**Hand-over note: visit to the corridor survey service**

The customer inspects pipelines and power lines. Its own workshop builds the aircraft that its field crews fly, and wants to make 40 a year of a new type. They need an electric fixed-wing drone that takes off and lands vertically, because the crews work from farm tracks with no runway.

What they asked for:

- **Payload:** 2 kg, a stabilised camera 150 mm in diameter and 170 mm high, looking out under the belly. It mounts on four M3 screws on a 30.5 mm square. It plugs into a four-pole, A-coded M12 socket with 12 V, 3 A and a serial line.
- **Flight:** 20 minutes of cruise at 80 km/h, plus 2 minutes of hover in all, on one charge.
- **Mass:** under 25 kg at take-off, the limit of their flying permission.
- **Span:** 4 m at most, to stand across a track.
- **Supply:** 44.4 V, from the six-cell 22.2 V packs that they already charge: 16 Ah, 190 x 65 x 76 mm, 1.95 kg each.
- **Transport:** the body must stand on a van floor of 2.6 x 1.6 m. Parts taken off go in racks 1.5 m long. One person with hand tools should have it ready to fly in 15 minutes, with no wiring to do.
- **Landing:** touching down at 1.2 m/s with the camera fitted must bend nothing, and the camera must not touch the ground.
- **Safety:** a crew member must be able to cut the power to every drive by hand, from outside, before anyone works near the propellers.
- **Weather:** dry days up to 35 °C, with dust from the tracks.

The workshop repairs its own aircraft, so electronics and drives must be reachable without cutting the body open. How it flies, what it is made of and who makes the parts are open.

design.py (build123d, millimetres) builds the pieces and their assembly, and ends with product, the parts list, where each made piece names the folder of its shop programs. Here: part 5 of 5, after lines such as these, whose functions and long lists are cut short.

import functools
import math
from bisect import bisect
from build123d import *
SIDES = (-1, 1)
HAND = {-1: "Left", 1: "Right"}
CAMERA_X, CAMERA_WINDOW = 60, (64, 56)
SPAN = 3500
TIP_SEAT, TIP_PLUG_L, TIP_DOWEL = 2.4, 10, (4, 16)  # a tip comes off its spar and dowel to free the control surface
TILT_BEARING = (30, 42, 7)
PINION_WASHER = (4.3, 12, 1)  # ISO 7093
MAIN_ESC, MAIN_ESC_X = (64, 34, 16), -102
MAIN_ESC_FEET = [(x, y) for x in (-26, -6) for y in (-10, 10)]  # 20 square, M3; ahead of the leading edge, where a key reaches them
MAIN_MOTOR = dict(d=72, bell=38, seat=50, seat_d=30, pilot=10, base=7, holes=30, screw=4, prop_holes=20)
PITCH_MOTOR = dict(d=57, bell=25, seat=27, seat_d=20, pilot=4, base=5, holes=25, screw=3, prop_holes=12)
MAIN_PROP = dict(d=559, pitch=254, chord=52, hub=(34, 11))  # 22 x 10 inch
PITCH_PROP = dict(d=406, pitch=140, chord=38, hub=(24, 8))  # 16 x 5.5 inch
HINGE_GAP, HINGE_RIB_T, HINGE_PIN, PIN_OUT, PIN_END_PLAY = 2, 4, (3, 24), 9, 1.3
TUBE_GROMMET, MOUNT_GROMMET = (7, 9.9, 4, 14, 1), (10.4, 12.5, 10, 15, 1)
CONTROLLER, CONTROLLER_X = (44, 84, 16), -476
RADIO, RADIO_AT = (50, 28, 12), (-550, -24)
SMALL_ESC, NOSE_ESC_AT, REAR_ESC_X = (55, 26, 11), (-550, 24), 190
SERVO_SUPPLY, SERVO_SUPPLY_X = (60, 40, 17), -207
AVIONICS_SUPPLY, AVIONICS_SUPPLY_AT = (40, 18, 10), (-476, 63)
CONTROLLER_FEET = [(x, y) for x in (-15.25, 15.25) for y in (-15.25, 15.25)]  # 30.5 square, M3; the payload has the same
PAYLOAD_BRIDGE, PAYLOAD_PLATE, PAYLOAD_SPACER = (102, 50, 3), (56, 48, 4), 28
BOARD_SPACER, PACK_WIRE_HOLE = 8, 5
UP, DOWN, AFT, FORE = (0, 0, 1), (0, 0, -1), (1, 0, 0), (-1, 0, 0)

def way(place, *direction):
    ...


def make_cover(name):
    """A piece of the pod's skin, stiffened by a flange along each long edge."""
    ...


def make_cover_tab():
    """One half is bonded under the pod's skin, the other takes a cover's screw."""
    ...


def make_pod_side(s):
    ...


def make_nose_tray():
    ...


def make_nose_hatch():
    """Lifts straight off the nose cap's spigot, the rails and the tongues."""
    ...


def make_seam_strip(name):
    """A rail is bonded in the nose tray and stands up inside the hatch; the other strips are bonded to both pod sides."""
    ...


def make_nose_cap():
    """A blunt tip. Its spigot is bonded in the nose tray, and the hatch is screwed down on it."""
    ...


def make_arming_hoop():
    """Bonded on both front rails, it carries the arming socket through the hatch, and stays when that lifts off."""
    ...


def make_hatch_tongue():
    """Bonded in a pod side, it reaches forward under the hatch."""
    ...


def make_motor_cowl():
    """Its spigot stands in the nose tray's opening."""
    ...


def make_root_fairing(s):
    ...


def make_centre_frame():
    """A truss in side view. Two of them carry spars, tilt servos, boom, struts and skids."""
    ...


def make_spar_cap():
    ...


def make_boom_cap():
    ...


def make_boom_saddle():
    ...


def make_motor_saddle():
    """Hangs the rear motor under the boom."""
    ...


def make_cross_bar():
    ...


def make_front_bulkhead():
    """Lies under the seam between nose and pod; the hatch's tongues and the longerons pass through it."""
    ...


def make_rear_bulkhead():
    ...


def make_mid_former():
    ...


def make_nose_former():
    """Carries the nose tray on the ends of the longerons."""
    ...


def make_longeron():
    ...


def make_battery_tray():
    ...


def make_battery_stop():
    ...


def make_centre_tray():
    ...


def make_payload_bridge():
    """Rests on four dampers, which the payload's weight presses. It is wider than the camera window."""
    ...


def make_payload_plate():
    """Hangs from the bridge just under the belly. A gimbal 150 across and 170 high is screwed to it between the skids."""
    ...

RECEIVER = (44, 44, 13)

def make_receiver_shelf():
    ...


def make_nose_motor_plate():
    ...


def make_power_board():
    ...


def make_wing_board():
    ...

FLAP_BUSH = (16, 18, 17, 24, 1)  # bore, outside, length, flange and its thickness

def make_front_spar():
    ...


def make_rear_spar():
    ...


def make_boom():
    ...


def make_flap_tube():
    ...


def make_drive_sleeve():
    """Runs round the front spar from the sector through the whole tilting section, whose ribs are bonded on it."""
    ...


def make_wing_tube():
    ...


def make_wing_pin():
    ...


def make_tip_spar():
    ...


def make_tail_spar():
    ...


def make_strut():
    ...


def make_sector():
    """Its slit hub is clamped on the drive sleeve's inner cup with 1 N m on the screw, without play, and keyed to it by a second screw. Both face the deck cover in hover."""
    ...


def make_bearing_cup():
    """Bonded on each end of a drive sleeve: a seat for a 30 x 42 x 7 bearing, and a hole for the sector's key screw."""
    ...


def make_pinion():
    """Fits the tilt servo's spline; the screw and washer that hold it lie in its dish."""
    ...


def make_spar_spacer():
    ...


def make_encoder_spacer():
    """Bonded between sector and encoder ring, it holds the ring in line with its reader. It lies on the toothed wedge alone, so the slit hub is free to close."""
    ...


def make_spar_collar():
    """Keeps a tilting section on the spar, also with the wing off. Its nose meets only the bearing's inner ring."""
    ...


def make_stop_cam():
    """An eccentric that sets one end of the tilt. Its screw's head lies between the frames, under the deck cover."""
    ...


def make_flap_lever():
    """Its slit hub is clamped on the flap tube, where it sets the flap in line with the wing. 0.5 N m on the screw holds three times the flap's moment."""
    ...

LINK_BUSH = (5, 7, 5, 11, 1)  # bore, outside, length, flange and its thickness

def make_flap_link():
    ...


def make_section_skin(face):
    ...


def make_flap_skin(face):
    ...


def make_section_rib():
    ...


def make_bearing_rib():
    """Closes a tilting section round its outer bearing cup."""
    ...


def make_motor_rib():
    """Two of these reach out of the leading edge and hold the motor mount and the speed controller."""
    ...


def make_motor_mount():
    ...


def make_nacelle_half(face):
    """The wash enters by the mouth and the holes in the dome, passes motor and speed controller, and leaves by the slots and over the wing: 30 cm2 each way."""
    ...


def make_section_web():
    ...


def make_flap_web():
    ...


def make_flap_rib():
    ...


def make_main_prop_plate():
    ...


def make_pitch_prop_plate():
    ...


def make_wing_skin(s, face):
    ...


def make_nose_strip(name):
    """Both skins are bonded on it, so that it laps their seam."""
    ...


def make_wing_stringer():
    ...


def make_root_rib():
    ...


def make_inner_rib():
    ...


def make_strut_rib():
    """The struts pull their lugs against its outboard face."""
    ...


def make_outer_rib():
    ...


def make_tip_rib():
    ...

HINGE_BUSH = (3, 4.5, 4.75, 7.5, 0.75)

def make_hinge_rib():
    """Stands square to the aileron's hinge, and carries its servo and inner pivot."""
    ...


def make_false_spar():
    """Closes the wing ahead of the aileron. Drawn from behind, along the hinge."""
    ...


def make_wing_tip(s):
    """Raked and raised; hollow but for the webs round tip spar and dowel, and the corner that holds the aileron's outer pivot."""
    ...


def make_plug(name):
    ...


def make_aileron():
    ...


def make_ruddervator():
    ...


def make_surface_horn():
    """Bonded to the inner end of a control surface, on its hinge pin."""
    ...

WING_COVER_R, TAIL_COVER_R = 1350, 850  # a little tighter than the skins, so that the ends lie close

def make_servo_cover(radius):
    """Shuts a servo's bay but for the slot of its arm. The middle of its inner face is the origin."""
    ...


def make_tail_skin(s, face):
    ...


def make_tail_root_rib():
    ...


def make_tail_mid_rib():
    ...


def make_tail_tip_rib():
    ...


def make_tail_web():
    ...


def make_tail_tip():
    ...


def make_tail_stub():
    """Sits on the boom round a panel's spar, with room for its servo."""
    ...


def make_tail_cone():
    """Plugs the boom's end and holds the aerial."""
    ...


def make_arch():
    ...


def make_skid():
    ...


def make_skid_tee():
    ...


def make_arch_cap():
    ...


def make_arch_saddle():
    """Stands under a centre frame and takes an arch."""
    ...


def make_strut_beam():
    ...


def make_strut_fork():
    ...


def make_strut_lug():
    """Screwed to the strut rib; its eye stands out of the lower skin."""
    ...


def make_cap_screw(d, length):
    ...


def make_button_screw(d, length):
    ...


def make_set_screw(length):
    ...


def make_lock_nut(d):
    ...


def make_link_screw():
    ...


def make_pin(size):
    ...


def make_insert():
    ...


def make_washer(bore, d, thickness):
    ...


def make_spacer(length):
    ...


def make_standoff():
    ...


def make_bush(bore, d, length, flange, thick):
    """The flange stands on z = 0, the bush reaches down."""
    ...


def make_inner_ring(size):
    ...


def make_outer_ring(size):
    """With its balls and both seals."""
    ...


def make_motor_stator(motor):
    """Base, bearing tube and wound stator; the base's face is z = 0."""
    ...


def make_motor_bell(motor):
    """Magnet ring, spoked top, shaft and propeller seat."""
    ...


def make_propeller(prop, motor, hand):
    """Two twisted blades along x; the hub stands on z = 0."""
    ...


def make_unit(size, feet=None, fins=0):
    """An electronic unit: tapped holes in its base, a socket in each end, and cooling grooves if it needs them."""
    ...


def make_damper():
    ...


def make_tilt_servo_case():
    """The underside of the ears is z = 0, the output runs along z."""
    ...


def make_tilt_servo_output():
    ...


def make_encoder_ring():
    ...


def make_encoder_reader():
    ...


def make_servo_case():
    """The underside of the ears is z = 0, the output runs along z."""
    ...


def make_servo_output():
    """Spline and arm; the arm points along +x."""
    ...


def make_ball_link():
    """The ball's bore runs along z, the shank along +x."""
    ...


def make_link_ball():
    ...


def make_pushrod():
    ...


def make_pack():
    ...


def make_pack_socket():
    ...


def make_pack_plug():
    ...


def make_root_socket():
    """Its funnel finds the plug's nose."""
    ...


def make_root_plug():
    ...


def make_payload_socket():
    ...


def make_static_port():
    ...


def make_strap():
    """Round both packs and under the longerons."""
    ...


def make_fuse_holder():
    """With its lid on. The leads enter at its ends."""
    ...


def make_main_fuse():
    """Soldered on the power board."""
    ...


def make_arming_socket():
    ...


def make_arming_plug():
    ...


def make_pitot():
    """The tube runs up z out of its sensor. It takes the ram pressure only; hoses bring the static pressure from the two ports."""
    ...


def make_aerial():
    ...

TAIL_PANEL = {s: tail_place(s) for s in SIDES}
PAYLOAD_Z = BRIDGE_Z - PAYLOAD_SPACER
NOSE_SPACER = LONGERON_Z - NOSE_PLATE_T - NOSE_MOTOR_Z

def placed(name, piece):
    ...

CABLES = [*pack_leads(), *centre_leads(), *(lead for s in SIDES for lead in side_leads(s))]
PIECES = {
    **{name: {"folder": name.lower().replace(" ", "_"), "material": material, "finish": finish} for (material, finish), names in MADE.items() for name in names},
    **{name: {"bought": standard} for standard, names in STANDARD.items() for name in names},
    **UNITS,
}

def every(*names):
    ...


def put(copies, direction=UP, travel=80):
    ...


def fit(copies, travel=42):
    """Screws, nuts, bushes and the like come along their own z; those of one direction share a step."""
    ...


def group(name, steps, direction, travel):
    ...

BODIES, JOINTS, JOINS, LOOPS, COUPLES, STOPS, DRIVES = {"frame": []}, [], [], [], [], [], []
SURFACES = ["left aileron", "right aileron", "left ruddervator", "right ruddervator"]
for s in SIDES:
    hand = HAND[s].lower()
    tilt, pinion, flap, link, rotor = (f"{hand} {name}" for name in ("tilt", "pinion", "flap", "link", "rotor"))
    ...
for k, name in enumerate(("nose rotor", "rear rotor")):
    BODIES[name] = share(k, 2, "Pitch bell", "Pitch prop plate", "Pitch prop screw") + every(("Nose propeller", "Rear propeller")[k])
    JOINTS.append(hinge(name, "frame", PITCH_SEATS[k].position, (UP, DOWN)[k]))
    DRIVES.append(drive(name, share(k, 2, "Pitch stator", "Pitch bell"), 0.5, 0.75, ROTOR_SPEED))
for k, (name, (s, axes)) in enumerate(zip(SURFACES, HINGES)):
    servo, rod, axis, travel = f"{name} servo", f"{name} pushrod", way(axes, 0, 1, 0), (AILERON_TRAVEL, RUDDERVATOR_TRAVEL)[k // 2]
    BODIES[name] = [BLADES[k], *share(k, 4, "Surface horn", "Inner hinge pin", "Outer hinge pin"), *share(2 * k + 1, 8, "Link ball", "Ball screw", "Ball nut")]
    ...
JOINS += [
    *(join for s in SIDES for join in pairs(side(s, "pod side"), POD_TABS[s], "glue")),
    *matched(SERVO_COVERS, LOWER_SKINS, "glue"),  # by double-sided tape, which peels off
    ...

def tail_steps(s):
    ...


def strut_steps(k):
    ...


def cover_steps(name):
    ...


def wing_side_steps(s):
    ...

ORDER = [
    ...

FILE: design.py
    *(step for s in SIDES for step in group(f"{HAND[s]} tail", tail_steps(s), way(TAIL_PANEL[s], 0, s, 0), 60)),
    *(step for s in SIDES for step in wing_side_steps(s)), *cover_steps("Front deck cover"),
    *(step for k in range(4) for step in strut_steps(k)),
    put("Nose hatch-1", UP, 220), *fit(every("Hatch screw", "Hatch rim screw")),
    *fit(every("Left main propeller", "Right main propeller", "Nose propeller", "Rear propeller")), *fit(every("Main prop plate", "Pitch prop plate")), *fit(every("Main prop screw", "Pitch prop screw")),
]
ROTORS = ("left rotor", "right rotor", "nose rotor", "rear rotor")


def flight(turns, pitch_turns, tilt, seconds, surfaces=(0, 0, 0, 0), yaw=0):
    rotors = dict(zip(ROTORS, (360 * turns,) * 2 + (360 * pitch_turns,) * 2))
    return {"move": {**rotors, "left tilt": tilt + yaw, "right tilt": tilt - yaw, **dict(zip(SURFACES, surfaces))}, "seconds": seconds, "steady": True}


if __name__ == "__main__":
    assembly = Compound(children=[
        *placed("Left pod side", make_pod_side(-1)),  # Left pod side
        *placed("Right pod side", make_pod_side(1)),  # Right pod side
        *placed("Left root fairing", make_root_fairing(-1)),  # Left root fairing
        *placed("Right root fairing", make_root_fairing(1)),  # Right root fairing
        *placed("Front deck cover", make_cover("Front deck cover")),  # Front deck cover
        *placed("Rear deck cover", make_cover("Rear deck cover")),  # Rear deck cover
        *placed("Left side cover", make_cover("Left side cover")),  # Left side cover
        *placed("Right side cover", make_cover("Right side cover")),  # Right side cover
        *placed("Cover tab", make_cover_tab()),  # Cover tab
        *placed("Nose tray", make_nose_tray()),  # Nose tray
        *placed("Nose hatch", make_nose_hatch()),  # Nose hatch
        *placed("Nose cap", make_nose_cap()),  # Nose cap
        *placed("Motor cowl", make_motor_cowl()),  # Motor cowl
        *placed("Arming hoop", make_arming_hoop()),  # Arming hoop
        *placed("Hatch tongue", make_hatch_tongue()),  # Hatch tongue
        *placed("Left front rail", make_seam_strip("Left front rail")),  # Left front rail
        *placed("Left rear rail", make_seam_strip("Left rear rail")),  # Left rear rail
        *placed("Right front rail", make_seam_strip("Right front rail")),  # Right front rail
        *placed("Right rear rail", make_seam_strip("Right rear rail")),  # Right rear rail
        *placed("Front keel strip", make_seam_strip("Front keel strip")),  # Front keel strip
        *placed("Rear keel strip", make_seam_strip("Rear keel strip")),  # Rear keel strip
        *placed("Crown strip", make_seam_strip("Crown strip")),  # Crown strip
        *placed("Centre frame", make_centre_frame()),  # Centre frame
        *placed("Cross bar", make_cross_bar()),  # Cross bar
        *placed("Centre tray", make_centre_tray()),  # Centre tray
        *placed("Front bulkhead", make_front_bulkhead()),  # Front bulkhead
        *placed("Rear bulkhead", make_rear_bulkhead()),  # Rear bulkhead
        *placed("Mid former", make_mid_former()),  # Mid former
        *placed("Nose former", make_nose_former()),  # Nose former
        *placed("Longeron", make_longeron()),  # Longeron
        *placed("Battery tray", make_battery_tray()),  # Battery tray
        *placed("Battery stop", make_battery_stop()),  # Battery stop
        *placed("Power board", make_power_board()),  # Power board
        *placed("Wing board", make_wing_board()),  # Wing board
        *placed("Receiver shelf", make_receiver_shelf()),  # Receiver shelf
        *placed("Payload plate", make_payload_plate()),  # Payload plate
        *placed("Payload bridge", make_payload_bridge()),  # Payload bridge
        *placed("Front spar", make_front_spar()),  # Front spar
        *placed("Spar cap", make_spar_cap()),  # Spar cap
        *placed("Rear spar", make_rear_spar()),  # Rear spar
        *placed("Boom", make_boom()),  # Boom
        *placed("Boom saddle", make_boom_saddle()),  # Boom saddle
        *placed("Boom cap", make_boom_cap()),  # Boom cap
        *placed("Pinion", make_pinion()),  # Pinion
        *placed("Stop cam", make_stop_cam()),  # Stop cam
        *placed("Spar spacer", make_spar_spacer()),  # Spar spacer
        *placed("Encoder spacer", make_encoder_spacer()),  # Encoder spacer
        *placed("Sector", make_sector()),  # Sector
        *placed("Drive sleeve", make_drive_sleeve()),  # Drive sleeve
        *placed("Bearing cup", make_bearing_cup()),  # Bearing cup
        *placed("Spar collar", make_spar_collar()),  # Spar collar
        *placed("Flap tube", make_flap_tube()),  # Flap tube
        *placed("Flap lever", make_flap_lever()),  # Flap lever
        *placed("Flap link", make_flap_link()),  # Flap link
        *placed("Upper section skin", make_section_skin(1)),  # Upper section skin
        *placed("Lower section skin", make_section_skin(-1)),  # Lower section skin
        *placed("Section rib", make_section_rib()),  # Section rib
        *placed("Bearing rib", make_bearing_rib()),  # Bearing rib
        *placed("Section nose strip", make_nose_strip("Section nose strip")),  # Section nose strip
        *placed("Section web", make_section_web()),  # Section web
        *placed("Motor rib", make_motor_rib()),  # Motor rib
        *placed("Motor mount", make_motor_mount()),  # Motor mount
        *placed("Upper nacelle", make_nacelle_half(1)),  # Upper nacelle
        *placed("Lower nacelle", make_nacelle_half(-1)),  # Lower nacelle
        *placed("Main prop plate", make_main_prop_plate()),  # Main prop plate
        *placed("Upper flap skin", make_flap_skin(1)),  # Upper flap skin
        *placed("Lower flap skin", make_flap_skin(-1)),  # Lower flap skin
        *placed("Flap web", make_flap_web()),  # Flap web
        *placed("Flap rib", make_flap_rib()),  # Flap rib
        *placed("Nose motor plate", make_nose_motor_plate()),  # Nose motor plate
        *placed("Motor saddle", make_motor_saddle()),  # Motor saddle
        *placed("Pitch prop plate", make_pitch_prop_plate()),  # Pitch prop plate
        *placed("Left upper wing skin", make_wing_skin(-1, 1)),  # Left upper wing skin
        *placed("Right upper wing skin", make_wing_skin(1, 1)),  # Right upper wing skin
        *placed("Left lower wing skin", make_wing_skin(-1, -1)),  # Left lower wing skin
        *placed("Right lower wing skin", make_wing_skin(1, -1)),  # Right lower wing skin
        *placed("Left wing tip", make_wing_tip(-1)),  # Left wing tip
        *placed("Right wing tip", make_wing_tip(1)),  # Right wing tip
        *placed("Root rib", make_root_rib()),  # Root rib
        *placed("Inner rib", make_inner_rib()),  # Inner rib
        *placed("Strut rib", make_strut_rib()),  # Strut rib
        *placed("Outer rib", make_outer_rib()),  # Outer rib
        *placed("Tip rib", make_tip_rib()),  # Tip rib
        *placed("Hinge rib", make_hinge_rib()),  # Hinge rib
        *placed("False spar", make_false_spar()),  # False spar
        *placed("Wing nose strip", make_nose_strip("Wing nose strip")),  # Wing nose strip
        *placed("Wing stringer", make_wing_stringer()),  # Wing stringer
        *placed("Wing tube", make_wing_tube()),  # Wing tube
        *placed("Tube plug", make_plug("Tube plug")),  # Tube plug
        *placed("Wing pin", make_wing_pin()),  # Wing pin
        *placed("Tip spar", make_tip_spar()),  # Tip spar
        *placed("Wing tip plug", make_plug("Wing tip plug")),  # Wing tip plug
        *placed("Aileron", make_aileron()),  # Aileron
        *placed("Tail stub", make_tail_stub()),  # Tail stub
        *placed("Tail cone", make_tail_cone()),  # Tail cone
        *placed("Left upper tail skin", make_tail_skin(-1, 1)),  # Left upper tail skin
        *placed("Right upper tail skin", make_tail_skin(1, 1)),  # Right upper tail skin
        *placed("Left lower tail skin", make_tail_skin(-1, -1)),  # Left lower tail skin
        *placed("Right lower tail skin", make_tail_skin(1, -1)),  # Right lower tail skin
        *placed("Tail spar", make_tail_spar()),  # Tail spar
        *placed("Tail joiner", make_plug("Tail joiner")),  # Tail joiner
        *placed("Tail tip plug", make_plug("Tail tip plug")),  # Tail tip plug
        *placed("Tail root rib", make_tail_root_rib()),  # Tail root rib
        *placed("Tail mid rib", make_tail_mid_rib()),  # Tail mid rib
        *placed("Tail tip rib", make_tail_tip_rib()),  # Tail tip rib
        *placed("Tail web", make_tail_web()),  # Tail web
        *placed("Tail nose strip", make_nose_strip("Tail nose strip")),  # Tail nose strip
        *placed("Tail tip", make_tail_tip()),  # Tail tip
        *placed("Ruddervator", make_ruddervator()),  # Ruddervator
        *placed("Surface horn", make_surface_horn()),  # Surface horn
        *placed("Wing servo cover", make_servo_cover(WING_COVER_R)),  # Wing servo cover
        *placed("Tail servo cover", make_servo_cover(TAIL_COVER_R)),  # Tail servo cover
        *placed("Strut beam", make_strut_beam()),  # Strut beam
        *placed("Strut", make_strut()),  # Strut
        *placed("Strut fork", make_strut_fork()),  # Strut fork
        *placed("Strut lug", make_strut_lug()),  # Strut lug
        *placed("Arch", make_arch()),  # Arch
        *placed("Arch saddle", make_arch_saddle()),  # Arch saddle
        *placed("Arch cap", make_arch_cap()),  # Arch cap
        *placed("Skid", make_skid()),  # Skid
        *placed("Skid tee", make_skid_tee()),  # Skid tee
        *placed("Pitot", make_pitot()),  # Pitot
        *placed("Static port", make_static_port()),  # Static port
        *placed("Arming socket", make_arming_socket()),  # Arming socket
        *placed("Arming plug", make_arming_plug()),  # Arming plug
        *placed("Battery pack", make_pack()),  # Battery pack
        *placed("Battery strap", make_strap()),  # Battery strap
        *placed("Pack socket", make_pack_socket()),  # Pack socket
        *placed("Pack plug", make_pack_plug()),  # Pack plug
        *placed("Root socket", make_root_socket()),  # Root socket
        *placed("Root plug", make_root_plug()),  # Root plug
        *placed("Payload socket", make_payload_socket()),  # Payload socket
        *placed("Payload spacer", make_spacer(PAYLOAD_SPACER)),  # Payload spacer
        *placed("Power board spacer", make_spacer(BOARD_SPACER)),  # Power board spacer
        *placed("Standoff", make_standoff()),  # Standoff
        *placed("Fuse holder", make_fuse_holder()),  # Fuse holder
        *placed("Main fuse", make_main_fuse()),  # Main fuse
        *placed("Nose motor spacer", make_spacer(NOSE_SPACER)),  # Nose motor spacer
        *placed("Flight controller", make_unit(CONTROLLER, CONTROLLER_FEET)),  # Flight controller
        *placed("Controller damper", make_damper()),  # Controller damper
        *placed("Payload damper", make_damper()),  # Payload damper
        *placed("Radio", make_unit(RADIO)),  # Radio
        *placed("Pitch speed controller", make_unit(SMALL_ESC, fins=4)),  # Pitch speed controller
        *placed("Servo regulator", make_unit(SERVO_SUPPLY, fins=5)),  # Servo regulator
        *placed("Avionics regulator", make_unit(AVIONICS_SUPPLY, fins=3)),  # Avionics regulator
        *placed("Satellite receiver", make_unit(RECEIVER)),  # Satellite receiver
        *placed("Main speed controller", make_unit(MAIN_ESC, MAIN_ESC_FEET, fins=6)),  # Main speed controller
        *placed("Tilt servo case", make_tilt_servo_case()),  # Tilt servo case
        *placed("Tilt servo output", make_tilt_servo_output()),  # Tilt servo output
        *placed("Pinion washer", make_washer(*PINION_WASHER)),  # Pinion washer
        *placed("Tilt inner ring", make_inner_ring(TILT_BEARING)),  # Tilt inner ring
        *placed("Tilt outer ring", make_outer_ring(TILT_BEARING)),  # Tilt outer ring
        *placed("Flap bush", make_bush(*FLAP_BUSH)),  # Flap bush
        *placed("Link bush", make_bush(*LINK_BUSH)),  # Link bush
        *placed("Hinge bush", make_bush(*HINGE_BUSH)),  # Hinge bush
        *placed("Tip bush", make_bush(*HINGE_BUSH)),  # Tip bush
        *placed("Link screw", make_link_screw()),  # Link screw
        *placed("Encoder ring", make_encoder_ring()),  # Encoder ring
        *placed("Encoder reader", make_encoder_reader()),  # Encoder reader
        *placed("Main stator", make_motor_stator(MAIN_MOTOR)),  # Main stator
        *placed("Main bell", make_motor_bell(MAIN_MOTOR)),  # Main bell
        *placed("Pitch stator", make_motor_stator(PITCH_MOTOR)),  # Pitch stator
        *placed("Pitch bell", make_motor_bell(PITCH_MOTOR)),  # Pitch bell
        *placed("Left main propeller", make_propeller(MAIN_PROP, MAIN_MOTOR, -1)),  # Left main propeller
        *placed("Right main propeller", make_propeller(MAIN_PROP, MAIN_MOTOR, 1)),  # Right main propeller
        *placed("Nose propeller", make_propeller(PITCH_PROP, PITCH_MOTOR, 1)),  # Nose propeller
        *placed("Rear propeller", make_propeller(PITCH_PROP, PITCH_MOTOR, -1)),  # Rear propeller
        *placed("Aerial", make_aerial()),  # Aerial
        *placed("Servo case", make_servo_case()),  # Servo case
        *placed("Servo output", make_servo_output()),  # Servo output
        *placed("Boom grommet", make_bush(*TUBE_GROMMET)),  # Boom grommet
        *placed("Spar grommet", make_bush(*TUBE_GROMMET)),  # Spar grommet
        *placed("Mount grommet", make_bush(*MOUNT_GROMMET)),  # Mount grommet
        *placed("Inner hinge pin", make_pin(HINGE_PIN)),  # Inner hinge pin
        *placed("Outer hinge pin", make_pin(HINGE_PIN)),  # Outer hinge pin
        *placed("Wing tip dowel", make_pin(TIP_DOWEL)),  # Wing tip dowel
        *placed("Tail tip dowel", make_pin(TIP_DOWEL)),  # Tail tip dowel
        *placed("Ball link", make_ball_link()),  # Ball link
        *placed("Link ball", make_link_ball()),  # Link ball
        *placed("Pushrod", make_pushrod()),  # Pushrod
        *placed("Wing tip screw", make_button_screw(3, 10)),  # Wing tip screw
        *placed("Tail tip screw", make_button_screw(3, 8)),  # Tail tip screw
        *placed("Hatch screw", make_button_screw(4, 6)),  # Hatch screw
        *placed("Hatch rim screw", make_button_screw(3, 6)),  # Hatch rim screw
        *placed("Hatch insert", make_insert()),  # Hatch insert
        *placed("Cross bar screw", make_button_screw(4, 16)),  # Cross bar screw
        *placed("Centre tray screw", make_button_screw(3, 10)),  # Centre tray screw
        *placed("Front bulkhead screw", make_button_screw(4, 20)),  # Front bulkhead screw
        *placed("Rear bulkhead screw", make_button_screw(4, 12)),  # Rear bulkhead screw
        *placed("Longeron screw", make_cap_screw(4, 20)),  # Longeron screw
        *placed("Tray screw", make_button_screw(4, 10)),  # Tray screw
        *placed("Nose plate screw", make_button_screw(4, 10)),  # Nose plate screw
        *placed("Cover screw", make_button_screw(3, 5)),  # Cover screw
        *placed("Fuse holder screw", make_cap_screw(3, 20)),  # Fuse holder screw
        *placed("Lug screw", make_cap_screw(4, 16)),  # Lug screw
        *placed("Power board screw", make_cap_screw(3, 30)),  # Power board screw
        *placed("Wing board screw", make_button_screw(3, 5)),  # Wing board screw
        *placed("Standoff screw", make_button_screw(3, 6)),  # Standoff screw
        *placed("Controller screw", make_button_screw(3, 6)),  # Controller screw
        *placed("Nose unit screw", make_button_screw(3, 8)),  # Nose unit screw
        *placed("Rear unit screw", make_button_screw(3, 8)),  # Rear unit screw
        *placed("Shelf screw", make_button_screw(3, 10)),  # Shelf screw
        *placed("Receiver screw", make_button_screw(3, 8)),  # Receiver screw
        *placed("Payload screw", make_button_screw(3, 6)),  # Payload screw
        *placed("Payload post screw", make_cap_screw(3, 35)),  # Payload post screw
        *placed("Spar cap screw", make_cap_screw(4, 20)),  # Spar cap screw
        *placed("Rear spar screw", make_set_screw(8)),  # Rear spar screw
        *placed("Boom saddle screw", make_button_screw(4, 16)),  # Boom saddle screw
        *placed("Boom cap screw", make_cap_screw(4, 20)),  # Boom cap screw
        *placed("Tilt servo screw", make_button_screw(4, 12)),  # Tilt servo screw
        *placed("Pinion screw", make_button_screw(4, 8)),  # Pinion screw
        *placed("Sector screw", make_cap_screw(4, 16)),  # Sector screw
        *placed("Key screw", make_set_screw(8)),  # Key screw
        *placed("Collar screw", make_set_screw(5)),  # Collar screw
        *placed("Stop screw", make_cap_screw(4, 16)),  # Stop screw
        *placed("Reader screw", make_button_screw(3, 12)),  # Reader screw
        *placed("Lever screw", make_cap_screw(4, 16)),  # Lever screw
        *placed("Servo screw", make_cap_screw(2, 10)),  # Servo screw
        *placed("Servo nut", make_lock_nut(2)),  # Servo nut
        *placed("Mount screw", make_button_screw(4, 10)),  # Mount screw
        *placed("Speed controller screw", make_button_screw(3, 8)),  # Speed controller screw
        *placed("Main motor screw", make_cap_screw(4, 16)),  # Main motor screw
        *placed("Nacelle screw", make_button_screw(3, 8)),  # Nacelle screw
        *placed("Main prop screw", make_cap_screw(3, 20)),  # Main prop screw
        *placed("Nose motor screw", make_cap_screw(3, 30)),  # Nose motor screw
        *placed("Rear motor screw", make_cap_screw(3, 8)),  # Rear motor screw
        *placed("Pitch prop screw", make_cap_screw(3, 14)),  # Pitch prop screw
        *placed("Wing screw", make_button_screw(5, 16)),  # Wing screw
        *placed("Ball screw", make_cap_screw(3, 16)),  # Ball screw
        *placed("Ball nut", make_lock_nut(3)),  # Ball nut
        *placed("Pushrod nut", make_lock_nut(3)),  # Pushrod nut
        *placed("Beam screw", make_cap_screw(4, 40)),  # Beam screw
        *placed("Fork bolt", make_cap_screw(4, 25)),  # Fork bolt
        *placed("Fork nut", make_lock_nut(4)),  # Fork nut
        *placed("Arch saddle screw", make_cap_screw(4, 16)),  # Arch saddle screw
        *placed("Arch cap screw", make_cap_screw(4, 20)),  # Arch cap screw
        *placed("Tee screw", make_set_screw(6)),  # Tee screw
    ])
    product = {
        "name": "Tilt-wing VTOL drone",
        "yearly": 40,
        "pieces": PIECES,
        "bodies": BODIES,
        "joins": JOINS,
        "joints": JOINTS,
        "stops": STOPS,
        "loops": LOOPS,
        "couples": COUPLES,
        "drives": DRIVES,
        "tools": [{"on": "Payload plate-1", "at": [CAMERA_X, 0, PAYLOAD_Z - PAYLOAD_PLATE[2]], "payload_kg": 2}],
        "balances": True,
        "cables": CABLES,
        "order": ORDER,
        "show": [
            flight(2, 2, 0, 0.6, yaw=5), flight(4, 4, 0, 0.6, yaw=-5), flight(9, 6, 90, 1.8),
            flight(11, 6, 90, 0.7, (20, -20, 25, 25)), flight(13, 6, 90, 0.7, (-20, 20, -25, -25)), flight(18, 9, 0, 1.6),
        ],
        "spec": {"grams": 18000, "size": [None, SPAN, None], "volts": 44.4},
    }
